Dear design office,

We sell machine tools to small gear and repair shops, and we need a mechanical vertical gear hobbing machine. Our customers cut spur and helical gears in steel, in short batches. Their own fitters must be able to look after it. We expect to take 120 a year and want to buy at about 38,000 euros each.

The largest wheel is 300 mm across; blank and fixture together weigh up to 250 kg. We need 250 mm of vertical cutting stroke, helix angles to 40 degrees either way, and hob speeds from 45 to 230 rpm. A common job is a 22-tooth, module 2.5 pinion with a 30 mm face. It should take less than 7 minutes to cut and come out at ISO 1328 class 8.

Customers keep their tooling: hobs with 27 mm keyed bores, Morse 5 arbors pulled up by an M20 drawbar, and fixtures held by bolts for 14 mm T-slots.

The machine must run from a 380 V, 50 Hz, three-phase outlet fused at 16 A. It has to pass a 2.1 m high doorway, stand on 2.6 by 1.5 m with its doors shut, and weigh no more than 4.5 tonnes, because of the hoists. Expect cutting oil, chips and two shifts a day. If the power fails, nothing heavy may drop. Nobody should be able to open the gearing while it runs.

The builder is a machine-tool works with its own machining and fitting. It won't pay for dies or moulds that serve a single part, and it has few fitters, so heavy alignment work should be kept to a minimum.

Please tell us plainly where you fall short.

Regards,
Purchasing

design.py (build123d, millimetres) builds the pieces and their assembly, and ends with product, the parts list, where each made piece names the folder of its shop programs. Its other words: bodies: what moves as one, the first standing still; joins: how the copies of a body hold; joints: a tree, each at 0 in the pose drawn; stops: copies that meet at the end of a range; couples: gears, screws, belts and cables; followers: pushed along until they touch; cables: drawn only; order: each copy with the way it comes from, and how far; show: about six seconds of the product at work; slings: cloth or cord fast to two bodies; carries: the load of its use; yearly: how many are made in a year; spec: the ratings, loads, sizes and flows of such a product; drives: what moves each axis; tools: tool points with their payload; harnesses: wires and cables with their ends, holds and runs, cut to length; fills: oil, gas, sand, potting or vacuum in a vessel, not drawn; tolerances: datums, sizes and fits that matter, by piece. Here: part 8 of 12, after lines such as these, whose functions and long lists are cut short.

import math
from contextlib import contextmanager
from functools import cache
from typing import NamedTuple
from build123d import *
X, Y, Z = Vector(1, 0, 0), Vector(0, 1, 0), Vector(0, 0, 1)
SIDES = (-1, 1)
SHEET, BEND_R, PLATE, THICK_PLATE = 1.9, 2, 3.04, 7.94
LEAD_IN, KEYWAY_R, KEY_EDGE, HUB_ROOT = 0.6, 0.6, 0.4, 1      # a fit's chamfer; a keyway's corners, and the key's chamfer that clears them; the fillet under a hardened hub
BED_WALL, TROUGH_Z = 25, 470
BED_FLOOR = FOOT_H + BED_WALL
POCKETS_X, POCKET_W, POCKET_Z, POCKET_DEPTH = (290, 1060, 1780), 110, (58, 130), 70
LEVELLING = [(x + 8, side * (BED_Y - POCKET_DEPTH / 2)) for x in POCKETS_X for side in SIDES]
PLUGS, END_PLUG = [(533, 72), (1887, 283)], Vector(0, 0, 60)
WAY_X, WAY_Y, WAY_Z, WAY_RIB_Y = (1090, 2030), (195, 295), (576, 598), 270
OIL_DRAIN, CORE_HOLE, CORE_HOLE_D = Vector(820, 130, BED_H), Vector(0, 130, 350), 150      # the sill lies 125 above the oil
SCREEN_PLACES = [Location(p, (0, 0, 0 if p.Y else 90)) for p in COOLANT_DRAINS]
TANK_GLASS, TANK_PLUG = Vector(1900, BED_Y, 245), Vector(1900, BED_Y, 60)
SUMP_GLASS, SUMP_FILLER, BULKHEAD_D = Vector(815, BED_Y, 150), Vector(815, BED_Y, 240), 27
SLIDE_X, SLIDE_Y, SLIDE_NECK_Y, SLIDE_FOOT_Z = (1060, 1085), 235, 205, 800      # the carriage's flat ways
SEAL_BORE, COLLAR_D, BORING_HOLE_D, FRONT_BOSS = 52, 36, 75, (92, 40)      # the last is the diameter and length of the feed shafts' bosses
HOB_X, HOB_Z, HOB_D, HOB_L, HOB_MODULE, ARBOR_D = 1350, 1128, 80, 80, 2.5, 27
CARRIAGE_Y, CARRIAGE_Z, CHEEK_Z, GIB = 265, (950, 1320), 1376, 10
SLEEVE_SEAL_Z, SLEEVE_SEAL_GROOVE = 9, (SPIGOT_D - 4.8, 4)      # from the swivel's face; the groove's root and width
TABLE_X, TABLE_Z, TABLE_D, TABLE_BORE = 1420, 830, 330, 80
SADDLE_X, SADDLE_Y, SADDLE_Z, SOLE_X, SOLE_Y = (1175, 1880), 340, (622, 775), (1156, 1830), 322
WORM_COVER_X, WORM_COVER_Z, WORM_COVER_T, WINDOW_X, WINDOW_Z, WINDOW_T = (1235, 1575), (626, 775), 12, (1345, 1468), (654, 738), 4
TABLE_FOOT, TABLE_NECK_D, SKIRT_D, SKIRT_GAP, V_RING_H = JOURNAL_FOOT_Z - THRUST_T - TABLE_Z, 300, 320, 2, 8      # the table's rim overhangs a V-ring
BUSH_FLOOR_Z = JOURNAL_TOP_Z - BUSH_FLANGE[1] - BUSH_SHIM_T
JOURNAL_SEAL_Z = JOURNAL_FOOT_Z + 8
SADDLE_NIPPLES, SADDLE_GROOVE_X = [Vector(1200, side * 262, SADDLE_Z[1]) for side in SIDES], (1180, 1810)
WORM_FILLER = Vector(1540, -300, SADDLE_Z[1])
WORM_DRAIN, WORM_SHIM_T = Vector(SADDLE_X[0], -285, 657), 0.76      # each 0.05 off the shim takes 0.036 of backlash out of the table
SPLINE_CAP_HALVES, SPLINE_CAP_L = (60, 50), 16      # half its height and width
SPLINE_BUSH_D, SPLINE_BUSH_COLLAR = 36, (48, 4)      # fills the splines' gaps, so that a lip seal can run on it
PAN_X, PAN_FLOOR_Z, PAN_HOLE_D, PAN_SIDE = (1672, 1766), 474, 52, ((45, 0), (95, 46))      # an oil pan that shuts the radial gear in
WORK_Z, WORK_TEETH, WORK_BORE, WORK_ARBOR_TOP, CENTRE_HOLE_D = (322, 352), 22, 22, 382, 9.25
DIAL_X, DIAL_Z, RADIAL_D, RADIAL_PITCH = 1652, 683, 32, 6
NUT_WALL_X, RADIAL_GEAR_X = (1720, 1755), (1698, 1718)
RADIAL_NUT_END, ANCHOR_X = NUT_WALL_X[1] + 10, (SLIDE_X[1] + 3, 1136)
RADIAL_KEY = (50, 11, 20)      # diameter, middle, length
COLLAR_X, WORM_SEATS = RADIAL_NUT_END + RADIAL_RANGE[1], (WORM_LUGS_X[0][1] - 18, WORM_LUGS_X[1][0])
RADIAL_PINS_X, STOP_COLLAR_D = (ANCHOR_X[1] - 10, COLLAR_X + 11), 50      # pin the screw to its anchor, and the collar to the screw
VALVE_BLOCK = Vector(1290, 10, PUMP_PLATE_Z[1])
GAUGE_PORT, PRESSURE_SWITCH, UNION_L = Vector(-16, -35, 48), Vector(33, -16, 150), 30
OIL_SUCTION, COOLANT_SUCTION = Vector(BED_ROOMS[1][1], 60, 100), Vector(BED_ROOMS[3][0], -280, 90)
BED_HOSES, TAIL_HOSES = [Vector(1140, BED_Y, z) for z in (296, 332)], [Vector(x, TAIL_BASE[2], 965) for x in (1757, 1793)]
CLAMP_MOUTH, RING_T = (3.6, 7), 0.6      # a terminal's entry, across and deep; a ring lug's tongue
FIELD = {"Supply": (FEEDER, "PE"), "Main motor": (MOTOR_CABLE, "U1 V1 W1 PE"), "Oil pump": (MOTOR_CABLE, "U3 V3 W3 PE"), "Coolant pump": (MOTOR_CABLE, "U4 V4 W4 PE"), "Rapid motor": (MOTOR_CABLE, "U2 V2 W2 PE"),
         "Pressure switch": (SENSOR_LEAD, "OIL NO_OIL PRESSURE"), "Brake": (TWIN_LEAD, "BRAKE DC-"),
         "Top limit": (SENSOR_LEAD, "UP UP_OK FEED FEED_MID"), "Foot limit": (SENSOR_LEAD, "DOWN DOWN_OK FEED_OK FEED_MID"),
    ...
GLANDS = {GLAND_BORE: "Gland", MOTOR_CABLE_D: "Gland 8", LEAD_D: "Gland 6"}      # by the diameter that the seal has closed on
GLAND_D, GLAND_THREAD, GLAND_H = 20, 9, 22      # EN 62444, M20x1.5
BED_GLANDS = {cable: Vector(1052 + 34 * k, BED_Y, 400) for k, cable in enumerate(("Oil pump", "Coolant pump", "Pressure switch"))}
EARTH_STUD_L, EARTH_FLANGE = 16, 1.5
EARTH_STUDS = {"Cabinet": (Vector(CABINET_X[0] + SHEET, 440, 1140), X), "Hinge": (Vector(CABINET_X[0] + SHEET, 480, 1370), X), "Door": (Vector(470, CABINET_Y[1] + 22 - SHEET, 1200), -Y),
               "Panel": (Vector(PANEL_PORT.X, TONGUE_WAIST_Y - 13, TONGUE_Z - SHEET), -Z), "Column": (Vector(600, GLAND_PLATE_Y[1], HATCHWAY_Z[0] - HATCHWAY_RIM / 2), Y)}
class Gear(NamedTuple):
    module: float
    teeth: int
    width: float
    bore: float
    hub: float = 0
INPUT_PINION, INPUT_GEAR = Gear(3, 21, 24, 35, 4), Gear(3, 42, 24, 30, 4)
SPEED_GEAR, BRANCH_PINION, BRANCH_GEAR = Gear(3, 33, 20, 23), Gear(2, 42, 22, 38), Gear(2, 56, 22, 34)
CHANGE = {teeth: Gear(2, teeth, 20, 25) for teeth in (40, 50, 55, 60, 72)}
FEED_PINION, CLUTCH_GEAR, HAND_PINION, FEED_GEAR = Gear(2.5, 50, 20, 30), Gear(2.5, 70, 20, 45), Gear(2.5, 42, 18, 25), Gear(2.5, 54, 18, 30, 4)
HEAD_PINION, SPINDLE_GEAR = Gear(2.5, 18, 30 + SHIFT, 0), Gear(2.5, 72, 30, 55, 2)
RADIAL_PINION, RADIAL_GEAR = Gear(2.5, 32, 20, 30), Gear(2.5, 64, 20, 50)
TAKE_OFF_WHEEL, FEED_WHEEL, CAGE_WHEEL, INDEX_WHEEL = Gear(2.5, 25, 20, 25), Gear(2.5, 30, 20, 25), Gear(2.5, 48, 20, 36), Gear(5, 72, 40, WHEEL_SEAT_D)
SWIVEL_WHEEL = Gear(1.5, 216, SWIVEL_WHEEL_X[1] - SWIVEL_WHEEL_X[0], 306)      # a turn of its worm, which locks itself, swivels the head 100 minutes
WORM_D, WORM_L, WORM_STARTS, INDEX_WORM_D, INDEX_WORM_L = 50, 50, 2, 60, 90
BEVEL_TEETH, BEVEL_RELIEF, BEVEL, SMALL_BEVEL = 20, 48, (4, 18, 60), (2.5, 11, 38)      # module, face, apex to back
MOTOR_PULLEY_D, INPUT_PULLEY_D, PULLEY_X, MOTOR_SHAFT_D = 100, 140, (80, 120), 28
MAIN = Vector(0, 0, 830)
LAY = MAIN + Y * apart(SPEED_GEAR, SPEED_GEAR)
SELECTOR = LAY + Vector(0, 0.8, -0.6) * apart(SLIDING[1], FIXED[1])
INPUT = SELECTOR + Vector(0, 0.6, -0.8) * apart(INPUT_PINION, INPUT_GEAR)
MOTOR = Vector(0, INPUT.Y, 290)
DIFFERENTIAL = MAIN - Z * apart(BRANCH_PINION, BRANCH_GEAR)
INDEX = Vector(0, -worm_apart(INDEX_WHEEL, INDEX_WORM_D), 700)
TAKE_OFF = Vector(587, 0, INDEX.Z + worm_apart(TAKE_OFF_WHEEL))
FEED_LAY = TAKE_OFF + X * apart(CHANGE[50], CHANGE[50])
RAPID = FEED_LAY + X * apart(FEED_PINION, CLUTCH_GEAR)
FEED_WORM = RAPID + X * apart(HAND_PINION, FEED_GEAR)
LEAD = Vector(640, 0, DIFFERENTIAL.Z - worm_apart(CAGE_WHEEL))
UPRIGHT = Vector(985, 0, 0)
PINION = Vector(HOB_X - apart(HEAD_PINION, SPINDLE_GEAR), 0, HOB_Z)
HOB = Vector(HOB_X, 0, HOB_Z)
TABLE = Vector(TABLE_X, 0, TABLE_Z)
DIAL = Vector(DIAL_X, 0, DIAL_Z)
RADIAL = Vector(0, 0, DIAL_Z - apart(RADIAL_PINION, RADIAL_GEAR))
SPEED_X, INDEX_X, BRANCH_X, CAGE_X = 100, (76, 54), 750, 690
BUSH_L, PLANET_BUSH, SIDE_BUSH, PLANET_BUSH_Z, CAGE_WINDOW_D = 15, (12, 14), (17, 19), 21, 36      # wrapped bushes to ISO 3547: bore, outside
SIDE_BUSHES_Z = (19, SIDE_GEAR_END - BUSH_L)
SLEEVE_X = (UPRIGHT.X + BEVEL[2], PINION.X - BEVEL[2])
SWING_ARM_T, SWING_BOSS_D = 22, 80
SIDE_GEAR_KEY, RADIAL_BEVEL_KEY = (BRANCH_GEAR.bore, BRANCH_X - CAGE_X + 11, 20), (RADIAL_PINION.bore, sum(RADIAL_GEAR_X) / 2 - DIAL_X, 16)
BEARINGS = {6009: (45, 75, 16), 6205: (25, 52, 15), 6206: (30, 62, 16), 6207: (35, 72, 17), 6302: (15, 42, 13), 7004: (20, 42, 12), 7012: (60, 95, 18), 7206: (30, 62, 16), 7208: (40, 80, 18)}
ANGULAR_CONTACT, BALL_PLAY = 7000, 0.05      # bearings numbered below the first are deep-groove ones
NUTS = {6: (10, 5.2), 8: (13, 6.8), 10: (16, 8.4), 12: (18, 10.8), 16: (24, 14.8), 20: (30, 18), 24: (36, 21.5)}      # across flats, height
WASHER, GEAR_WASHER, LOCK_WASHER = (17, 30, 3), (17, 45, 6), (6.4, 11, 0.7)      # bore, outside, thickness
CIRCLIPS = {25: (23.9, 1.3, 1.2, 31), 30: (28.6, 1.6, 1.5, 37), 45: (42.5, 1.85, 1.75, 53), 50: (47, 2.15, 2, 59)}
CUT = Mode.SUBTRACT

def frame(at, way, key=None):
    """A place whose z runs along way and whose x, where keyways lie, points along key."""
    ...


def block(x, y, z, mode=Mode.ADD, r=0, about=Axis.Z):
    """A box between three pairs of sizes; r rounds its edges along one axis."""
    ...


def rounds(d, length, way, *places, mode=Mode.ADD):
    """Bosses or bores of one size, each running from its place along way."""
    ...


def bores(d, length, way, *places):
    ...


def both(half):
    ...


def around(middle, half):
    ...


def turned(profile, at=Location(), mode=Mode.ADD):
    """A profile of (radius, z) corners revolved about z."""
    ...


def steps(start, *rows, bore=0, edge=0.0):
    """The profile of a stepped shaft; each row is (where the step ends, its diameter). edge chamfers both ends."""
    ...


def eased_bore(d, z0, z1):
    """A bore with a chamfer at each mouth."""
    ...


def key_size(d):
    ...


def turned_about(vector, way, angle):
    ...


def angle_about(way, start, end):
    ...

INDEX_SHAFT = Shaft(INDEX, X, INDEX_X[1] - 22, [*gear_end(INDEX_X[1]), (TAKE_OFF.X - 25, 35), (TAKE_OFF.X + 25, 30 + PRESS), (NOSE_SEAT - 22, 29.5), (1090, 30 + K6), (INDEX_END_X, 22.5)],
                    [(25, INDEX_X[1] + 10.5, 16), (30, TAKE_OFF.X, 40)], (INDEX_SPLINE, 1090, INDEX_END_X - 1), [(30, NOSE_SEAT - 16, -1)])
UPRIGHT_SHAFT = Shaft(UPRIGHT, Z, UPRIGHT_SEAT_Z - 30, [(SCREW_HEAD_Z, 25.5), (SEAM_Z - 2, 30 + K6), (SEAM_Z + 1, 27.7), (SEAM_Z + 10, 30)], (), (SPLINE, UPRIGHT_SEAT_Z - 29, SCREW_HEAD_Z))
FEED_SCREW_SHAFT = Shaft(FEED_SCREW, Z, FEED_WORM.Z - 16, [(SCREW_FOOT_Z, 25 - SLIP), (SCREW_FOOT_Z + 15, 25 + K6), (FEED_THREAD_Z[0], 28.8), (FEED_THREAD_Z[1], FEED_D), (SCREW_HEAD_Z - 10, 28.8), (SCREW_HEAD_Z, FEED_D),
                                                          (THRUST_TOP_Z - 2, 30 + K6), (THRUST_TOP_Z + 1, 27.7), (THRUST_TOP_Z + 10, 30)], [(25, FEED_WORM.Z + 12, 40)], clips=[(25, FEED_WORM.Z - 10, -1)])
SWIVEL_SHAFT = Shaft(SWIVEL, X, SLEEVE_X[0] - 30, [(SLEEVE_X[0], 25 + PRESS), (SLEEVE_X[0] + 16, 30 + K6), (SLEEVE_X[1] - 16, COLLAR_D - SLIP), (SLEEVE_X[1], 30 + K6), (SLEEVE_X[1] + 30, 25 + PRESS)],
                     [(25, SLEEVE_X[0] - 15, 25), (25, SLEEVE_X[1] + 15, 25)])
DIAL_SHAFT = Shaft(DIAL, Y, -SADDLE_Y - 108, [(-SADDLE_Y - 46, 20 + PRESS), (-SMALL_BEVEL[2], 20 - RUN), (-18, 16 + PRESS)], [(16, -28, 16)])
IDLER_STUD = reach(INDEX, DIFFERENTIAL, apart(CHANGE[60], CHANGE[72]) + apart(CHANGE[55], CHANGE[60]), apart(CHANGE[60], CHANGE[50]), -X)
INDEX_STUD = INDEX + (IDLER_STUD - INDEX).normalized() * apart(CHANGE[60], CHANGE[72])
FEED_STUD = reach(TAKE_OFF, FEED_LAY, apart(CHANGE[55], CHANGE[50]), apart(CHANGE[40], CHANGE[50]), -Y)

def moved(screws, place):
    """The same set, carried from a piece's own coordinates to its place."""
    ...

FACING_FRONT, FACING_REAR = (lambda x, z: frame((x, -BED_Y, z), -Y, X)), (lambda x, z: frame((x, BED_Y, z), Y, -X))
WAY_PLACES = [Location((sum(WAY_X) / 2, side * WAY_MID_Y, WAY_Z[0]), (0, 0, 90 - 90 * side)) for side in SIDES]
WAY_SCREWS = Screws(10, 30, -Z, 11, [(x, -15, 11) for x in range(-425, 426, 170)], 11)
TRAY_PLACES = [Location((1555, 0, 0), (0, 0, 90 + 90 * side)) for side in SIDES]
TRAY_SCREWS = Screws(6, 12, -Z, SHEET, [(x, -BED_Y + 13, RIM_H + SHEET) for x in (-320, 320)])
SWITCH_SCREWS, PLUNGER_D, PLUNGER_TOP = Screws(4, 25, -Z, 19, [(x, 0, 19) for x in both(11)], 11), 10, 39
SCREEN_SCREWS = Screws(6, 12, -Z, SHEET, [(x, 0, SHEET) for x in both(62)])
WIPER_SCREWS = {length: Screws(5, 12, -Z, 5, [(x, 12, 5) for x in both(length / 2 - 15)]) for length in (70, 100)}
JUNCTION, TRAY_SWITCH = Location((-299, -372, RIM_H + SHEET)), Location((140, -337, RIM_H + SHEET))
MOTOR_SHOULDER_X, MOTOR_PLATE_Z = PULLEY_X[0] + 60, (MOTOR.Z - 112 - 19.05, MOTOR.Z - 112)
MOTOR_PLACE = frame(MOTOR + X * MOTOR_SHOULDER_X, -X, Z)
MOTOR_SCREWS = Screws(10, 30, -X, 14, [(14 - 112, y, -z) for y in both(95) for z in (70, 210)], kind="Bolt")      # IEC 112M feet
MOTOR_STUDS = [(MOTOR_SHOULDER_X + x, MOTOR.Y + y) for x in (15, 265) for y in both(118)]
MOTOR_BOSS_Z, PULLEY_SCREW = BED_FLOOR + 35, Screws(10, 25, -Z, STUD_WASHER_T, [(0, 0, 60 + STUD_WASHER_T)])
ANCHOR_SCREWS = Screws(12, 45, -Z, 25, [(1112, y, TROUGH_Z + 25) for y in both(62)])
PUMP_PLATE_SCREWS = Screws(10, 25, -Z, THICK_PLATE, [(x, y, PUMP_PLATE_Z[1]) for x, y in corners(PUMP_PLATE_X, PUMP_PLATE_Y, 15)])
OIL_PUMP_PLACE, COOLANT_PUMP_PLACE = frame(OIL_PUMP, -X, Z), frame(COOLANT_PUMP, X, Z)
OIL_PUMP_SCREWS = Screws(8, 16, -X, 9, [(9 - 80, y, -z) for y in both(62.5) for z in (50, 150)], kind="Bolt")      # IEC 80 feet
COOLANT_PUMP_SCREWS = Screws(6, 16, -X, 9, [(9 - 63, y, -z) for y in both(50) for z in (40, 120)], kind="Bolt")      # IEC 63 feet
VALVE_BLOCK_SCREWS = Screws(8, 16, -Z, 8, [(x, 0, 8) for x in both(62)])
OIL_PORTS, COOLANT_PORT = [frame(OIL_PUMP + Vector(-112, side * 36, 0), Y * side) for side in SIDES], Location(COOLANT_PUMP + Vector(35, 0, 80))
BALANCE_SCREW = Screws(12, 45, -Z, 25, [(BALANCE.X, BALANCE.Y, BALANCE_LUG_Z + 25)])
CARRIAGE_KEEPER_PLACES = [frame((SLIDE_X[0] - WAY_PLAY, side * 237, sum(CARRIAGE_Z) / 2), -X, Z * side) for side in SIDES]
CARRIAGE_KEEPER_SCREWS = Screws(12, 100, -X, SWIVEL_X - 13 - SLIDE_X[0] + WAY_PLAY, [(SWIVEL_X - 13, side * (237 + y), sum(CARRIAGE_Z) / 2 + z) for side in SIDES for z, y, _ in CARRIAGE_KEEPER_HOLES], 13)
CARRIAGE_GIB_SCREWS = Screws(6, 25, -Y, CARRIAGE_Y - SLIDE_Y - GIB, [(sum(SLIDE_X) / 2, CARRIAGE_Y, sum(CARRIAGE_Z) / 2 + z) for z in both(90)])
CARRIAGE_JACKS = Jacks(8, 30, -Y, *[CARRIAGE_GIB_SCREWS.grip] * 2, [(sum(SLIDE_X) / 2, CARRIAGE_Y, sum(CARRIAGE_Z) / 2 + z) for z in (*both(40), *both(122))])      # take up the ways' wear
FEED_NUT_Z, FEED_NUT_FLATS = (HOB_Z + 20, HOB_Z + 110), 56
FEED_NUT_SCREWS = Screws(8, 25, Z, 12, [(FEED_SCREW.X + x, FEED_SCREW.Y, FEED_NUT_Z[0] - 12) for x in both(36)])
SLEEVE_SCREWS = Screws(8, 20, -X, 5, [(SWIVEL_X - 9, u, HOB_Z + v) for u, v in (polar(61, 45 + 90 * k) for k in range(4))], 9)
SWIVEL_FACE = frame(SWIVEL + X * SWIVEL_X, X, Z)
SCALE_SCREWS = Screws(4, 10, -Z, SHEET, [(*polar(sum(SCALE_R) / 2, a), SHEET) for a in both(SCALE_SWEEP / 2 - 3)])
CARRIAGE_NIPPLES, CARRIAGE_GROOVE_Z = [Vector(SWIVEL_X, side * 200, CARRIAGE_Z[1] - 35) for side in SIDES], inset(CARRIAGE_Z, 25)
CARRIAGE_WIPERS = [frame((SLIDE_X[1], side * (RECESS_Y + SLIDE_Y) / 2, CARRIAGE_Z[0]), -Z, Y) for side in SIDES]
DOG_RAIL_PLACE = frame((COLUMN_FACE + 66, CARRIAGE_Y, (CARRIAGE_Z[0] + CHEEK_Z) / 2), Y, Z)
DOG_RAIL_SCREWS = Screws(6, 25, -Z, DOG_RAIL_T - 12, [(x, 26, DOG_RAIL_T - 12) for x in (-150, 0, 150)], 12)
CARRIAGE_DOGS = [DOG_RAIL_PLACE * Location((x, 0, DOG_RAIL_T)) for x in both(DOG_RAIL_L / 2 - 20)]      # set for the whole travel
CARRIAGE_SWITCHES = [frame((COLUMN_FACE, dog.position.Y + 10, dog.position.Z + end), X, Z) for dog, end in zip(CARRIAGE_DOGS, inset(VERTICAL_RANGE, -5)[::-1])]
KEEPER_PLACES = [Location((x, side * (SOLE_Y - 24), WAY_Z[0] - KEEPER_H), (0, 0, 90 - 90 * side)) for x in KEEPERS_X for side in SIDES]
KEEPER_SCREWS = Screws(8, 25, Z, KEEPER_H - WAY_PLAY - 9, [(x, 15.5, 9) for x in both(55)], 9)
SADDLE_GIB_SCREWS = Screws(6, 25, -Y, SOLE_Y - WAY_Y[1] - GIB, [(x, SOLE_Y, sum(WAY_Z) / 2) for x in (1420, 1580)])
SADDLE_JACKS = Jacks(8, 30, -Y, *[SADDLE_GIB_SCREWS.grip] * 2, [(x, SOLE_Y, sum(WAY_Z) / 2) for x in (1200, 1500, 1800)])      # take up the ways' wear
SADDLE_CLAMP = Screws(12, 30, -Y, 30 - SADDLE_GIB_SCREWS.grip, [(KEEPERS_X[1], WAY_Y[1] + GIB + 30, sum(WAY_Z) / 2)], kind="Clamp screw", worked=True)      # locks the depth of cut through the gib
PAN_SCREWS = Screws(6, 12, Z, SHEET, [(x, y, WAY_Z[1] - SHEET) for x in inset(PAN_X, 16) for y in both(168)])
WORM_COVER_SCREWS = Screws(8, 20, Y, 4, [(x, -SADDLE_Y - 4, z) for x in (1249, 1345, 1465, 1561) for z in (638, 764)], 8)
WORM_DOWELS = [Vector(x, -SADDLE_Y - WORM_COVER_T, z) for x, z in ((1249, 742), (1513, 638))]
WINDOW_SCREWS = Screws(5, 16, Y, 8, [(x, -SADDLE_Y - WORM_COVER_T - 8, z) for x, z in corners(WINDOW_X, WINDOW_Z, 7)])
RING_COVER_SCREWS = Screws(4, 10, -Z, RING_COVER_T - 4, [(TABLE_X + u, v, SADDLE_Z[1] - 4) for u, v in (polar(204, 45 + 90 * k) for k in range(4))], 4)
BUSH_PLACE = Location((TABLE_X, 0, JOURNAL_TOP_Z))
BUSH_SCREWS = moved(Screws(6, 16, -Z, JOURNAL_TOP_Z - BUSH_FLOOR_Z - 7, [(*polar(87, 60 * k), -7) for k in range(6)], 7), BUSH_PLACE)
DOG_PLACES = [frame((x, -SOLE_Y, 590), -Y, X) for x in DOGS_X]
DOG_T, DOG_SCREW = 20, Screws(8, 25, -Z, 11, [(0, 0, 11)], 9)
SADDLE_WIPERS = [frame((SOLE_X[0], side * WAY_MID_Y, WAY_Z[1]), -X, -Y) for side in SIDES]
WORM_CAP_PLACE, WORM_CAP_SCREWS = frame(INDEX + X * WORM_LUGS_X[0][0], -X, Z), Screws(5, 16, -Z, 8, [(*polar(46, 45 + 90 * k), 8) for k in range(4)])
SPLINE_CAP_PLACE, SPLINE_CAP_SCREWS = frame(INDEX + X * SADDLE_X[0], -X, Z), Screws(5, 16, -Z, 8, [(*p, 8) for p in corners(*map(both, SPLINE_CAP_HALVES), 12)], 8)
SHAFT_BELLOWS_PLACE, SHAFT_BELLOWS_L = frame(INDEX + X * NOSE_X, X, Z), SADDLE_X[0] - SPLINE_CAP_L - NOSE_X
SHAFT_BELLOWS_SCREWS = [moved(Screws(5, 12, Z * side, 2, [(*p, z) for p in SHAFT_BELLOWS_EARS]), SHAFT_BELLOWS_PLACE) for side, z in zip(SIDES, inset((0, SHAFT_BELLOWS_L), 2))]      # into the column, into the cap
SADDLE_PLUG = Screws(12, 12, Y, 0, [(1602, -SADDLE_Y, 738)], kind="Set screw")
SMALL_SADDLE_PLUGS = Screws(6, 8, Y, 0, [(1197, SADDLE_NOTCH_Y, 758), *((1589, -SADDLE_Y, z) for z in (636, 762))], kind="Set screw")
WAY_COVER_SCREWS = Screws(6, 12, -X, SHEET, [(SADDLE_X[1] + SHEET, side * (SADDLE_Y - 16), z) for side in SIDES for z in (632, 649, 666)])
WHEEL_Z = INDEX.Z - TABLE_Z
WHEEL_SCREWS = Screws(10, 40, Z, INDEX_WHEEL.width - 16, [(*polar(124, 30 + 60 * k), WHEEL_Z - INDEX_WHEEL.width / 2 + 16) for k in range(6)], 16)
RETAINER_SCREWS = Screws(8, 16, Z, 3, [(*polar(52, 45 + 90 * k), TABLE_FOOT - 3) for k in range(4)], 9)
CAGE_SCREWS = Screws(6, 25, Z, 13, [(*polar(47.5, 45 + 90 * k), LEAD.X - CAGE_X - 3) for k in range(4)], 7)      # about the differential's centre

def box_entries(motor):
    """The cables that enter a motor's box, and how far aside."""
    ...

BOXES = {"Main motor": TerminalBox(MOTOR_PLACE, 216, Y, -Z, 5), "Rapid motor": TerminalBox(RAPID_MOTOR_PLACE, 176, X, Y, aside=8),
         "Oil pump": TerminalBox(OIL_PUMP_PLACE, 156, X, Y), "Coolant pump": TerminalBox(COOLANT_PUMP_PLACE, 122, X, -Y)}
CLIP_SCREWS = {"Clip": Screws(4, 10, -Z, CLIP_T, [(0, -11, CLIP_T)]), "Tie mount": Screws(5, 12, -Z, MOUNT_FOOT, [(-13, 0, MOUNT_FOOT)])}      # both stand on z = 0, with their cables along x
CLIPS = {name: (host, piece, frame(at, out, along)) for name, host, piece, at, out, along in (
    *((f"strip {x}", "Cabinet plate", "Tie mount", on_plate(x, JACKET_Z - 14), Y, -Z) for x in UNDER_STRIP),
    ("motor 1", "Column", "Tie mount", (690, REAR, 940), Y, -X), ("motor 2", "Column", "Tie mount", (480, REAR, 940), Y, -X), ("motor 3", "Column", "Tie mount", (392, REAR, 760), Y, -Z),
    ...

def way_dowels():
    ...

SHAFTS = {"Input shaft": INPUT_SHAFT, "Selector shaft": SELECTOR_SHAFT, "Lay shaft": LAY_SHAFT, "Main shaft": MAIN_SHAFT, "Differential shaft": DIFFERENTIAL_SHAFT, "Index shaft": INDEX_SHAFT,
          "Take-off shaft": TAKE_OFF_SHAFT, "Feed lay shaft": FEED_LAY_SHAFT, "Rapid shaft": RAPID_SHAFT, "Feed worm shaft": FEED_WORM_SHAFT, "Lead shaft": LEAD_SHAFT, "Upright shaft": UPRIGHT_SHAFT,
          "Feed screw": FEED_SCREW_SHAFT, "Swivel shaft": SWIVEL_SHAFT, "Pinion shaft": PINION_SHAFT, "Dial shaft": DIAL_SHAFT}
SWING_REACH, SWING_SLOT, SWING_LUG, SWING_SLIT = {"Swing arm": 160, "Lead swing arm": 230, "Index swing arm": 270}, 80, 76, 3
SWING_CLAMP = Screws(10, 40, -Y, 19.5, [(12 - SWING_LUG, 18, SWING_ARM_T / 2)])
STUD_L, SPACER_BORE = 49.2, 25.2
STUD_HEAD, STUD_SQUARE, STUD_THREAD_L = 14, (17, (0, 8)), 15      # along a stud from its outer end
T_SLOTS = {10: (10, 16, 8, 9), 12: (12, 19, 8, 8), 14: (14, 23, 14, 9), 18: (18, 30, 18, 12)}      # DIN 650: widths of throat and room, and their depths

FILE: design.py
def make_lip_seal(d, outside, width):
    """To DIN 3760; its open side faces -z, and the shaft stretches its lip."""
    lip = d / 2 - min(d / 80, 0.8)
    with BuildPart() as part:
        turned([(lip, 1), (d / 2 + 2, 1), (d / 2 + 2, width - 2), (outside / 2 - 1.5, width - 2), (outside / 2 - 1.5, 0), (outside / 2, 0), (outside / 2, width), (d / 2 + 1, width), (lip, 2)])
    return part.part


def make_end_cap():
    with BuildPart() as part:
        turned(steps(0, (8, BORING_HOLE_D)))
        bores(BORING_HOLE_D - 5, 6, Z, (0, 0, 0))
    return part.part


def make_circlip(d):
    root, _, thickness, outside = CIRCLIPS[d]
    with BuildPart() as part:
        turned(steps(0, (thickness, outside), bore=root))
        block((0, outside), both(1.5), (0, thickness), CUT)
    return part.part


def race(number):
    bore, outside, _ = BEARINGS[number]
    return bore + 0.32 * (outside - bore)


def ball_row(number, play=0):
    """The part of a deep-groove bearing's balls that runs in the inner ring's raceway, and so holds the rings together"""
    bore, outside, width = BEARINGS[number]
    start, end = around(width / 2, width / 4 + play)
    return steps(start, (end, race(number) + 1), bore=race(number) - 0.1 * (outside - bore) - 2 * play)


def make_inner_ring(number):
    bore, _, width = BEARINGS[number]
    with BuildPart() as part:
        rounds(race(number), width, Z, (0, 0, 0))
        eased_bore(bore, 0, width)
        if number < ANGULAR_CONTACT:
            turned(ball_row(number, BALL_PLAY), mode=CUT)
    return part.part


def make_outer_ring(number):
    """With the balls and their cage, which lie under both rings' faces."""
    bore, outside, width = BEARINGS[number]
    inner, land = race(number) / 2 + BALL_PLAY, (bore + 0.72 * (outside - bore)) / 2
    with BuildPart() as part:
        turned([(inner, 1), (land, 1), (land, 0), *steps(0, (width, outside), edge=LEAD_IN)[1:-1], (land, width), (land, width - 1), (inner, width - 1)])
        if number < ANGULAR_CONTACT:
            turned(ball_row(number))
    return part.part


# ---------------------------------------------------------------- where each copy stands, what it moves with, and how it goes in

PLACES, BODIES, JOINS, JOINTS, COUPLES, FOLLOWERS, ORDER = {}, {"frame": []}, [], [], [], [], []
bench = [ORDER]      # the steps of the group that is being built
SLIDES = None      # an outer ring in a G7 seat, whose housing is pushed over it by hand


def copy(piece, place=Location(), body="frame"):
    PLACES.setdefault(piece, []).append(place)
    name = f"{piece}-{len(PLACES[piece])}"
    BODIES.setdefault(body, []).append(name)
    return name


def put(names, *moves, **how):
    """One step of the assembly; moves lead from the copies' place outward."""
    if len(moves) == 1:
        how.update({"from": list(moves[0].normalized()), "travel": round(moves[0].length, 1)})
    elif moves:
        how["path"] = [list(move) for move in moves]
    bench[-1].append({"put": names, **how})


def fit(piece, place=Location(), body="frame", *moves, into=None, by="press"):
    name = copy(piece, place, body)
    put([name], *moves)
    if into:
        JOINS.append([name, into, by])
    return name


@contextmanager
def group(name, *moves, **how):
    bench.append([])
    yield
    built = bench.pop()
    bench[-1].append({"group": name, "steps": built})
    put(["@" + name], *moves, **how)


def fasten(screws, body="frame", *then, place=None, beside=None):
    """With beside, an axis, the screws lie under a motor's belly and come in sideways."""
    screws = moved(screws, place) if place else screws
    names = [copy(screws.name, frame(p, -screws.way), body) for p in screws.seats]
    out = -screws.way * (screws.length + screws.sunk + 3)
    if not beside:
        return put(names, out, *then)
    for name, p in zip(names, screws.seats):
        away = Vector(p) - beside.position
        away -= beside.direction * away.dot(beside.direction)
        put([name], out, (away - screws.way * away.dot(screws.way)).normalized() * 70)


def set_jacks(jacks, body="frame"):
    out = -jacks.way
    put([copy(f"Set screw M{jacks.d}x{jacks.length}", frame(Vector(p) + out * (jacks.length - jacks.reach), out), body) for p in jacks.mouths], out * (jacks.reach + 3))
    put([copy(f"Nut M{jacks.d}", frame(p, out), body) for p in jacks.mouths], out * (jacks.length - jacks.reach + 3))


def cover(piece, place, screws, body="frame"):
    fit(piece, place, body, Plane(place).z_dir * 80)
    fasten(screws, body, place=place)


def joint(name, kind, on, at, axis, **more):
    JOINTS.append({"name": name, "type": kind, "on": on, "moves": name, "at": list(at), "axis": list(axis), **more})


def couple(follows, drive, ratio, *between, **more):
    COUPLES.append({"follows": follows, "drive": drive, **({"ratio": ratio} if ratio else {}), "between": list(between), **more})


def sprung_unit(case, place, pin, pin_place, name, stroke, cam, out):
    """A bought unit whose pin a spring pushes out along its z, until it meets the cam."""
    pair = [copy(case, place), copy(pin, pin_place, name)]
    put(pair, *out)
    joint(name, "slide", "frame", pin_place.position, Plane(pin_place).z_dir, range=stroke)
    FOLLOWERS.append({"joint": name, "between": [pair[1], cam], "toward": 1})


def limit_switch(name, place, dog, screws, out):
    sprung_unit("Limit switch", place, "Switch plunger", place, name, (-6, 0), dog, [out * 60])
    fasten(screws, place=place)


def circlip(d, place, body, *moves):
    fit(f"Circlip {d}", place, body, *(moves or [Plane(place).z_dir * 60]))


def seal_nut(at, out, d=None, travel=150):
    """Holds a bearing's outer ring in the column, with a lip seal for a shaft of d."""
    nut = f"Seal nut-{len(PLACES.get('Seal nut', [])) + 1}"
    fit("Seal nut", frame(at, out), "frame", out * travel)
    if d:
        fit(f"Lip seal {d}x{SEAL_BORE}x7", frame(at + out * 2, out), "frame", out * travel, into=nut)


def meshing(key, way, gear, centre, other, other_centre):
    """Where a tooth of the other gear must point, if one of this gear points along key."""
    line = other_centre - centre
    line = (line - way * line.dot(way)).normalized()
    return turned_about(-line, way, (180 - angle_about(way, line, key) * gear.teeth) / other.teeth)


def bevel_meshing(key, axis, other_axis):
    return turned_about(axis, other_axis, 180 / BEVEL_TEETH - angle_about(axis, other_axis, key))


def worm_meshing(key, worm_axis, wheel_axis, to_worm, starts, wheel):
    """Where a tooth of the wheel must point, and how far the wheel turns for one turn of the worm."""
    hand = wheel_axis.cross(to_worm).dot(worm_axis)
    return turned_about(to_worm, wheel_axis, hand * angle_about(worm_axis, key, -to_worm) * starts / wheel.teeth), -hand * starts / wheel.teeth


class Axle:
    """A shaft in the machine: a body on a hinge of its own, with its keyway along key."""

    def __init__(self, piece, key, on="frame", turns=True):
        self.piece, self.name, self.shaft, self.key, self.on = piece, piece + "-1", SHAFTS[piece], key, on
        self.body = piece.lower() if turns else on
        if turns:
            joint(self.body, "hinge", on, self.shaft.point((self.shaft.start + self.shaft.rows[-1][0]) / 2), self.shaft.way)

    def fit(self, *moves):
        return fit(self.piece, self.shaft.place(self.shaft.start, self.key), self.body, *moves)

    def keys(self, *numbers, then=()):
        for d, middle, length in (self.shaft.keys[k] for k in numbers):
            fit_key(d, length, self.shaft.place(middle, self.key), self.body, *then)

    def carry(self, piece, along, *moves, pressed=True, way=1):
        """A keyed gear, pulley or hub."""
        return fit(piece, frame(self.shaft.point(along), self.shaft.way * way, self.key), self.body, *moves, into=self.name if pressed else None)

    def bearing(self, number, along, housing, *moves):
        fit_bearing(number, self.shaft.place(along, self.key), self.body, self.name, self.on, housing, *moves)

    def circlip(self, *moves, which=0):
        d, face, side = self.shaft.clips[which]
        circlip(d, frame(self.shaft.point(face), self.shaft.way * side), self.body, *moves)

    def change_gear(self, piece, along, way=-1, width=20):
        """A gear that slips on, held by a washer and a self-locking nut on the side way."""
        out, face = self.shaft.way * way, along + width * (way > 0)
        name = self.carry(piece, along, out * (width + 30), pressed=False)
        fit("Gear washer", frame(self.shaft.point(face), out), self.body, out * 30)
        fit("Self-locking nut M16", frame(self.shaft.point(face) + out * GEAR_WASHER[2], out), self.body, out * 30)
        return name


def fit_key(d, length, place, body, *then):
    width, height, depth, _ = key_size(d)
    fit(f"Key {width}x{height}x{length}", place * Location((d / 2 - depth, 0, 0)), body, Plane(place).x_dir * (depth + 3), *then)


def fit_bearing(number, place, body, shaft, on, housing, *moves):
    """housing is what the outer ring is pressed into, or SLIDES."""
    inner, outer = copy(f"Bearing {number} inner", place, body), copy(f"Bearing {number} outer", place, on)
    JOINS.append([inner, shaft, "press"])
    if housing is not SLIDES:
        JOINS.append([outer, housing, "press"])
    put([inner, outer], *moves)


def swing_arm(piece, pivot, out, boss, *studs):
    """An arm clamped round a shaft's boss, with a T-nut for each of its studs."""
    toward = (studs[0] - pivot).normalized()
    place = frame(pivot, out, toward)
    with group(piece.lower(), out * 150):
        fit(piece, place, into=boss, by="clamp")
        fasten(SWING_CLAMP, place=place)
        for stud in studs:
            fit("T-nut 12", frame(stud + out * (SWING_ARM_T - T_SLOTS[12][2]), out, toward), "frame", toward * (SWING_REACH[piece] - (stud - pivot).length + 20))


def gear_stud(stud, out, key, body, *stack):
    """A stud on a swing arm, whose keyed sleeve carries a stack of change gears and spacers, each (piece, height)."""
    at = lambda z: frame(stud + out * (SWING_ARM_T + z), out, key)
    fit("Stud washer", at(0), "frame", out * 40)
    fit("Gear sleeve", at(0), body, out * 60)
    fit("Sleeve key", at(0), body, key * 6, out * 60)
    names = [fit(piece, at(z), body, out * (100 - z)) for piece, z in stack]
    end = at(STUD_L + STUD_HEAD)
    fit("Gear stud", frame(end.position, -out), "frame", out * 80)
    fit("Oil nipple", end, "frame", out * 20)
    return names


FITTED = {}      # the copies that the wiring ends on or is held by, each by its name in the circuit


def earth_stud(name, sheet, body="frame"):
    """A weld stud whose flange is masked from the paint; the lug lies on it under a toothed washer."""
    place, out = frame(*EARTH_STUDS[name]), EARTH_STUDS[name][1]
    FITTED["earth", name] = fit("Earth stud", place, body, out * 30, into=sheet, by="weld")
    fit("Lock washer", place * Location(Z * (EARTH_FLANGE + RING_T)), body, out * 30)
    fit("Nut M6", place * Location(Z * (EARTH_FLANGE + RING_T + LOCK_WASHER[2])), body, out * 30)


def fit_gland(wall, cable, place, *then, nut=False):
    out = Plane(place).z_dir
    FITTED[wall, cable] = fit(GLANDS[FIELD[cable][0][1]], place, "frame", out * 40, *then), place.position + out * (GLAND_H - 5), out
    if nut:
        fit("Gland nut", frame(place.position - out * SHEET, -out), "frame", -out * 40)


def fit_clips(host):
    for name, (on, piece, place) in CLIPS.items():
        if on == host:
            FITTED["clip", name] = fit(piece, place, "frame", Plane(place).z_dir * 140)
            fasten(CLIP_SCREWS[piece], place=place)


def fit_box_glands(motor):
    box = BOXES[motor]
    for cable, aside in box_entries(motor).items():
        fit_gland("box", cable, frame(box.point(0, aside), Plane(box.place).x_dir))


def hinges(places, fixed, door, body):
    """Weld-on hinges with a captive pin."""
    for place in places:
        pin, eye = copy("Hinge pin", place), copy("Hinge eye", place, body)
        JOINS.extend([[pin, fixed, "weld"], [eye, door, "weld"]])
        put([pin, eye], Plane(place).y_dir * 60)


# The gears' phases follow from one another, starting at the sliding gears.
to_lay = (LAY - SELECTOR).normalized()
selector, lay = Axle("Selector shaft", to_lay), Axle("Lay shaft", to_lay)
drive_in = Axle("Input shaft", meshing(selector.key, X, INPUT_GEAR, SELECTOR, INPUT_PINION, INPUT))
main = Axle("Main shaft", meshing(lay.key, X, SPEED_GEAR, LAY, SPEED_GEAR, MAIN))
upright = Axle("Upright shaft", bevel_meshing(main.key, -X, Z))
swivel_shaft = Axle("Swivel shaft", bevel_meshing(upright.key, Z, X), "carriage")
pinion = Axle("Pinion shaft", bevel_meshing(swivel_shaft.key, -X, Y), "head")
spindle_key = meshing(pinion.key, Y, HEAD_PINION, PINION, SPINDLE_GEAR, HOB)
side_key = meshing(main.key, X, BRANCH_PINION, MAIN, BRANCH_GEAR, DIFFERENTIAL)
planet_keys = [bevel_meshing(side_key, X, Z * side) for side in SIDES]
differential = Axle("Differential shaft", bevel_meshing(planet_keys[1], Z, -X))
idler_key = meshing(differential.key, X, CHANGE[50], DIFFERENTIAL, CHANGE[60], IDLER_STUD)
sleeve_key = meshing(idler_key, X, CHANGE[60], IDLER_STUD, CHANGE[55], INDEX_STUD)
index = Axle("Index shaft", meshing(sleeve_key, X, CHANGE[72], INDEX_STUD, CHANGE[60], INDEX))
wheel_key, TABLE_RATIO = worm_meshing(index.key, X, Z, -Y, 1, INDEX_WHEEL)
work_key, WORK_RATIO = worm_meshing(-spindle_key, Y, Z, -X, 1, Gear(HOB_MODULE, WORK_TEETH, 0, WORK_BORE))
take_off_key, TAKE_OFF_RATIO = worm_meshing(index.key, X, Y, -Z, WORM_STARTS, TAKE_OFF_WHEEL)
take_off = Axle("Take-off shaft", take_off_key)
feed_idler_key = meshing(take_off.key, Y, CHANGE[55], TAKE_OFF, CHANGE[50], FEED_STUD)
feed_lay = Axle("Feed lay shaft", meshing(feed_idler_key, Y, CHANGE[50], FEED_STUD, CHANGE[40], FEED_LAY))
rapid = Axle("Rapid shaft", Z)
feed_worm = Axle("Feed worm shaft", meshing(rapid.key, Y, HAND_PINION, RAPID, FEED_GEAR, FEED_WORM))
screw_key, FEED_RATIO = worm_meshing(feed_worm.key, Y, Z, -X, WORM_STARTS, FEED_WHEEL)
feed_screw = Axle("Feed screw", screw_key)
lead = Axle("Lead shaft", Z, turns=False)
dial = Axle("Dial shaft", Z, "saddle")
radial_key = bevel_meshing(dial.key, -Y, X)
swivel_key, SWIVEL_RATIO = worm_meshing(Z, Y, X, -Z, 1, SWIVEL_WHEEL)
DOWN, UP = -Z * 420, Z * 300


def fit_bed():
    fit("Bed")
    for x, y in LEVELLING:
        fit("Levelling screw", Location((x, y, POCKET_Z[0] + 8)), "frame", Z * 54, Y * math.copysign(100, y))
    put([copy("Plug", FACING_FRONT(x, z)) for x, z in PLUGS], -Y * 30)
    fit("Plug", frame(END_PLUG, -X), "frame", -X * 30)
    put([copy("Sight glass", frame(SUMP_GLASS, Y)), copy("Plug", frame(SUMP_FILLER, Y)), copy("Sight glass", frame(TANK_GLASS, Y)), copy("Plug", frame(TANK_PLUG, Y))], Y * 30)
    for place in SCREEN_PLACES:
        cover("Chip screen", place, SCREEN_SCREWS)
    for wall, wet, out in ((OIL_SUCTION, -X, (-X * 120, Vector(0, CORE_HOLE.Y - OIL_SUCTION.Y, CORE_HOLE.Z - OIL_SUCTION.Z), X * 530, -Z * 60, Y * 500)), (COOLANT_SUCTION, X, (X * 130, Z * 240, Y * 850))):
        fit("Strainer", frame(wall, wet), "frame", *out)
        fit("Bulkhead nut", frame(wall - wet * BED_WALL, -wet), "frame", -wet * 50, Vector(1400, wall.Y, 300) - wall, Y * 800)
    for place in WAY_PLACES:
        fit("Way", place, "frame", Z * 60)
        fasten(WAY_SCREWS, place=place)
    for point in way_dowels():
        fit("Dowel 10x30", Location(point - Z * 15), "frame", Z * 60, into="Bed-1")
    fit("Anchor", Location(), "frame", Z * 200)
    fasten(ANCHOR_SCREWS)
    out = Y * 500
    for x, y in MOTOR_STUDS:
        fit("Stud M16x150", Location((x, y, BED_FLOOR + 160)), "frame", Z * 125, out)
        fit("Nut M16", Location((x, y, MOTOR_PLATE_Z[0] - NUTS[16][1])), "frame", Z * 70, out)
    with group("motor", Z * 52, out):
        fit("Motor plate")
        put([copy("Main motor", MOTOR_PLACE), copy("Main motor shaft", MOTOR_PLACE, "motor")], Z * 60)
        fasten(MOTOR_SCREWS, place=MOTOR_PLACE, beside=Axis(MOTOR, X))
        fit_box_glands("Main motor")
        fit_key(MOTOR_SHAFT_D, 40, MOTOR_PLACE * Location((0, 0, 30)), "motor")
        fit("Motor pulley", frame(MOTOR + X * PULLEY_X[0], X, Z), "motor", -X * 70, into="Main motor shaft-1")
        fit("Stud washer", MOTOR_PLACE * Location((0, 0, 60)), "motor", -X * 20)
        fasten(PULLEY_SCREW, "motor", place=MOTOR_PLACE)
    for x, y in MOTOR_STUDS:
        fit("Nut M16", Location((x, y, MOTOR_PLATE_Z[1])), "frame", Z * 31, *((-Y * 60, Z * 220) if y < MOTOR.Y else ()), out)

    with group("pumps", Z * 3, Y * 700):
        fit("Pump plate")
        fit_clips("Pump plate")
        for piece, place, screws in (("Oil pump", OIL_PUMP_PLACE, OIL_PUMP_SCREWS), ("Coolant pump", COOLANT_PUMP_PLACE, COOLANT_PUMP_SCREWS)):
            fit(piece, place, "frame", Z * 60)
            fasten(screws, place=place, beside=Axis(place.position, X))
            fit_box_glands(piece)
        for port in (*OIL_PORTS, COOLANT_PORT):
            fit("Union", port, "frame", Plane(port).z_dir * 20)
        cover("Valve block", Location(VALVE_BLOCK), VALVE_BLOCK_SCREWS)
        fit("Pressure gauge", frame(VALVE_BLOCK + GAUGE_PORT, -Y), "frame", -Y * 20)
    fasten(PUMP_PLATE_SCREWS, "frame", Z * 125, Y * 700)
    put([copy("Gland", frame(p, Y)) for p in BED_HOSES], Y * 40)
    for cable, mouth in BED_GLANDS.items():
        fit_gland("bed", cable, frame(mouth, Y))

def fit_saddle():
    at, on = Location(), "saddle"
    table = frame(TABLE, Z, turned_about(wheel_key, Z, 90))
    with group("saddle", UP):
        fit("Saddle", at, on)
        fit("Bush shim", Location((TABLE_X, 0, BUSH_FLOOR_Z)), on, UP)
        fit("Table bush", BUSH_PLACE, on, UP, into="Saddle-1")
        fasten(BUSH_SCREWS, on)
        fit("Journal seal", Location((TABLE_X, 0, JOURNAL_SEAL_Z)), on, -Z * 60)
        with group("table", UP):
            fit("Table", table, "table")
            fit("V-ring", Location((TABLE_X, 0, SADDLE_Z[1])), "table", -Z * 200, into="Table-1")
            fit("Ring cover", Location((TABLE_X, 0, SADDLE_Z[1])), on, -Z * 200)
            fit("Index wheel", table * Location(Z * WHEEL_Z), "table", -Z * 150)
            fasten(WHEEL_SCREWS, "table", place=table)
        fit("Thrust bearing", table * Location(Z * TABLE_FOOT), "table", -Z * 150)
        fit("Retainer", table, "table", -Z * 150)
        fasten(RETAINER_SCREWS, "table", place=table)
        fasten(RING_COVER_SCREWS, on)
        fit("Worm shim", at, on, -Y * 40)
        with group("worm bracket", -Y * 250):
            fit("Worm bracket", at, on)
            fit_bearing(7208, INDEX_SHAFT.place(WORM_SEATS[1], index.key), "index worm", "Index worm-1", on, "Worm bracket-1", -X * 40, Y * 150)
            fit("Index worm", INDEX_SHAFT.place(TABLE_X, index.key), "index worm", -X * 320)
            fit_bearing(7208, INDEX_SHAFT.place(WORM_SEATS[0], index.key), "index worm", "Index worm-1", on, "Worm bracket-1", -X * 100)
            cover("Worm cap", WORM_CAP_PLACE, WORM_CAP_SCREWS, on)
            for piece in ("Window gasket", "Window"):
                fit(piece, frame((sum(WINDOW_X) / 2, -SADDLE_Y - WORM_COVER_T, sum(WINDOW_Z) / 2), -Y, X), on, -Y * 40)
            fit("Window frame", at, on, -Y * 40)
            fasten(WINDOW_SCREWS, on)
        fasten(WORM_COVER_SCREWS, on)
        for point in WORM_DOWELS:
            fit("Dowel 6x24", frame(point, Y), on, -Y * 40, into="Saddle-1")
        fit("Dial housing", frame(DIAL_SHAFT.point(-SADDLE_Y), -Y), on, -Y * 80, into="Saddle-1")
        dial.fit(-Y * 400)
        dial.keys(0, then=(Y * 40, -Z * 250))
        dial.carry("Dial bevel", 0, Y * 26, -Z * 250, way=-1)
        dial.carry("Radial dial", -SADDLE_Y - 46, -Y * 90, way=-1)
        with group("radial bevel", Y * 40, -Z * 250):
            fit("Radial bevel", frame(DIAL, X, radial_key), "radial bevel")
            fit_key(30, 16, frame((sum(RADIAL_GEAR_X) / 2, 0, DIAL_Z), X, radial_key), "radial bevel")
            fit("Radial pinion", frame((RADIAL_GEAR_X[0], 0, DIAL_Z), X, radial_key), "radial bevel", X * 40, into="Radial bevel-1")
        fit("Radial stud", frame((NUT_WALL_X[0], 0, DIAL_Z), X), on, X * 86, -Z * 250, into="Saddle-1")
        nut = frame(RADIAL + X * RADIAL_GEAR_X[0], X, meshing(radial_key, X, RADIAL_PINION, DIAL, RADIAL_GEAR, RADIAL))
        fit("Radial gear", nut, "radial nut", -Z * 200, into="Radial nut-1")
        with group("radial nut", X * 75, -Z * 150):
            fit("Radial nut", nut, "radial nut")
            fit_key(RADIAL_KEY[0], RADIAL_KEY[2], nut * Location(Z * RADIAL_KEY[1]), "radial nut")
        fit("Locknut KM10", nut * Location((0, 0, -13)), "radial nut", -X * 20, -Z * 150)
        with group("gear pan", -Z * 150):
            fit("Gear pan", at, on)
            for x, side in zip((PAN_X[0] - SHEET, PAN_X[1]), SIDES):
                fit("Pan end", Location(X * x), on, X * side * 20, into="Gear pan-1", by="weld")
        fasten(PAN_SCREWS, on)
        fit("Screw bellows", frame(RADIAL + X * ANCHOR_X[1], X), on, -Z * 100, into="Pan end-1", by="glue")
        JOINS.append(["Screw bellows-1", "Anchor-1", "glue"])
        fit("Spline bush", frame(SPLINE_CAP_PLACE.position, -X, index.key), "index worm", -X * 40)
        cover("Spline cap", SPLINE_CAP_PLACE, SPLINE_CAP_SCREWS, on)
        fit(f"Lip seal {SPLINE_BUSH_D}x{SEAL_BORE}x7", SPLINE_CAP_PLACE * Location(Z * (SPLINE_CAP_L - 7)), on, -X * 30, into="Spline cap-1")
        fit("Shaft bellows", SHAFT_BELLOWS_PLACE, on, -X * 30)
        fasten(SHAFT_BELLOWS_SCREWS[1], on)
        fit("Plug", frame(WORM_DRAIN, -X), on, -X * 30)
        fit("Plug", frame((SADDLE_X[1], 0, DIAL_Z), X), on, X * 30)
        fasten(SADDLE_PLUG, on)
        fasten(SMALL_SADDLE_PLUGS, on)
        put([copy("Plug", Location(WORM_FILLER), on), *(copy("Oil nipple", Location(p), on) for p in SADDLE_NIPPLES)], Z * 30)
        for place in SADDLE_WIPERS:
            cover("Wiper 100", place, WIPER_SCREWS[100], on)
        fit("Saddle gib", frame((sum(SOLE_X) / 2 + 7, WAY_Y[1] + GIB, sum(WAY_Z) / 2), -Y, X), on, -Y * 20, -Z * 150)
        fasten(SADDLE_GIB_SCREWS, on)
        set_jacks(SADDLE_JACKS, on)
        fasten(SADDLE_CLAMP, on)
    for place in KEEPER_PLACES:
        fit("Keeper", place, on, Plane(place).y_dir * 150)
        fasten(KEEPER_SCREWS, on, Plane(place).y_dir * 50, UP * 0.1, Plane(place).y_dir * 100, place=place)
    fit("Radial screw", frame(RADIAL + X * ANCHOR_X[1], X, Z), "frame", X * 980)
    fit("Stop collar", frame(RADIAL + X * COLLAR_X, X, Z), "frame", X * 60)
    for x, below, piece in zip(RADIAL_PINS_X, (20, STOP_COLLAR_D / 2), ("Anchor-1", "Stop collar-1")):
        fit("Dowel 6x50", Location(RADIAL + Vector(x, 0, -below)), "frame", Z * 70, into=piece)
    with group("front tray", Z * 5, -Y * 53, Z * 3, -Y * 150):      # its screws pass over the bed's rim, then its inner edge under the keepers
        fit("Chip tray", TRAY_PLACES[0])
        fit_clips("Chip tray")
        cover("Junction box", TRAY_PLACES[0] * JUNCTION, SWITCH_SCREWS)
        limit_switch("saddle switch", TRAY_PLACES[0] * TRAY_SWITCH, "Dog-1", SWITCH_SCREWS, Z)
    fit("Chip tray", TRAY_PLACES[1], "frame", Y * 200)
    for place in TRAY_PLACES:
        fasten(TRAY_SCREWS, place=place)
    for place in DOG_PLACES:
        cover("Dog", place, DOG_SCREW, on)
    fit("Way cover", at, on, X * 250)
    fasten(WAY_COVER_SCREWS, on)
    return table


def fit_differential():
    centre = DIFFERENTIAL + X * CAGE_X
    cage = frame(centre, X, Z)
    with group("differential", -Z * 10, Y * 130, Vector(-50, 0, 64), Y * 350):
        fit("Cage", cage)
        with group("side gear", -X * 180):
            gear = fit("Driving side gear", frame(centre, X, side_key), "side gear")
            for z, side in zip(SIDE_BUSHES_Z, SIDES):
                fit("Side gear bush", frame(centre + X * z, X), "side gear", X * side * 40, into=gear)
        for side, key, body in zip(SIDES, planet_keys, ("lower planet", "upper planet")):
            with group(body, -X * 100):
                gear = fit("Planet", frame(centre, Z * side, key), body)
                fit("Planet bush", frame(centre + Z * side * PLANET_BUSH_Z, Z * side), body, Z * side * 40, into=gear)
            fit("Planet pin", frame(centre, Z * side), "frame", Z * side * 60, into="Cage-1")
            joint(body, "hinge", "frame", centre + Z * side * 28, Z * side)
        fit("Driven side gear", frame(centre, -X, differential.key), differential.body, -X * 80, into=differential.name)
        fit("Cage wheel", frame(DIFFERENTIAL + X * LEAD.X, X, Z), "frame", -X * 60)
        fasten(CAGE_SCREWS, place=cage)
        fit_key(BRANCH_GEAR.bore, SIDE_GEAR_KEY[2], frame(DIFFERENTIAL + X * (BRANCH_X + 11), X, side_key), "side gear")
        fit("Branch gear", frame(DIFFERENTIAL + X * BRANCH_X, X, side_key), "side gear", X * 60, into="Driving side gear-1")
    with group("differential shaft", -X * 800):
        differential.fit()
        differential.keys(1)


def fit_carriage():
    at, on = Location(), "carriage"
    with group("carriage", X * 320):
        fit("Carriage", at, on)
        at_bevel = lambda z: UPRIGHT_SHAFT.place(HOB_Z + z, upright.key)
        fit_bearing(6009, at_bevel(BEVEL[2]), "sliding bevel", "Sliding bevel-1", on, "Carriage-1", -Z * 200)
        fit("Sliding bevel", at_bevel(0), "sliding bevel", -Z * 250)
        fit_bearing(6009, at_bevel(BEVEL[2] + 48), "sliding bevel", "Sliding bevel-1", on, "Carriage-1", Z * 120)
        circlip(45, at_bevel(BEVEL[2] + 64), "sliding bevel")
        with group("swivel sleeve", X * 220):
            fit("Swivel sleeve", SWIVEL_FACE, on)
            fit("Sleeve seal", SWIVEL_FACE * Location(Z * SLEEVE_SEAL_Z), on, X * 40)
            swivel_shaft.fit(X * 250)
            fit(f"Lip seal {COLLAR_D}x{SEAL_BORE}x7", frame(SWIVEL_SHAFT.point(SLEEVE_X[1] - 17), -X), on, X * 80, into="Swivel sleeve-1")
            for k, (along, apex, side) in enumerate(((SLEEVE_X[0], UPRIGHT.X, -1), (SLEEVE_X[1] - 16, PINION.X, 1))):
                swivel_shaft.bearing(6206, along, "Swivel sleeve-1", X * side * 80)
                swivel_shaft.keys(k)
                swivel_shaft.carry("Bevel", apex, X * side * 60, way=-side)
        fasten(SLEEVE_SCREWS, on)
        fit("Feed nut", Location(FEED_SCREW_SHAFT.point(FEED_NUT_Z[0])), on, -Z * 300)
        fasten(FEED_NUT_SCREWS, on)
        fit("Carriage gib", frame((sum(SLIDE_X) / 2, SLIDE_Y + GIB, sum(CARRIAGE_Z) / 2), -Y, Z), on, -Z * 400)
        fasten(CARRIAGE_GIB_SCREWS, on)
        set_jacks(CARRIAGE_JACKS, on)
        for place in CARRIAGE_WIPERS:
            cover("Wiper 70", place, WIPER_SCREWS[70], on)
        put([copy("Oil nipple", frame(p, X), on) for p in CARRIAGE_NIPPLES], X * 30)
        cover("Swivel scale", SWIVEL_FACE, SCALE_SCREWS, on)
    for place, side in zip(CARRIAGE_KEEPER_PLACES, SIDES):
        fit("Carriage keeper", place, on, Y * side * 200)
    fasten(CARRIAGE_KEEPER_SCREWS, on)
    fasten(BALANCE_SCREW, on, Z * 100, X * 300)
    cover("Dog rail", DOG_RAIL_PLACE, DOG_RAIL_SCREWS, on)
    for name, dog, switch, side in zip(("feed switch", "return switch"), CARRIAGE_DOGS, CARRIAGE_SWITCHES, SIDES):
        fit("T-nut 10", dog * Location(-Z * T_SLOTS[10][2]), on, Z * side * 50)
        cover("Dog", dog, DOG_SCREW, on)
        limit_switch(name, switch, f"Dog-{len(PLACES['Dog'])}", SWITCH_SCREWS, Y)
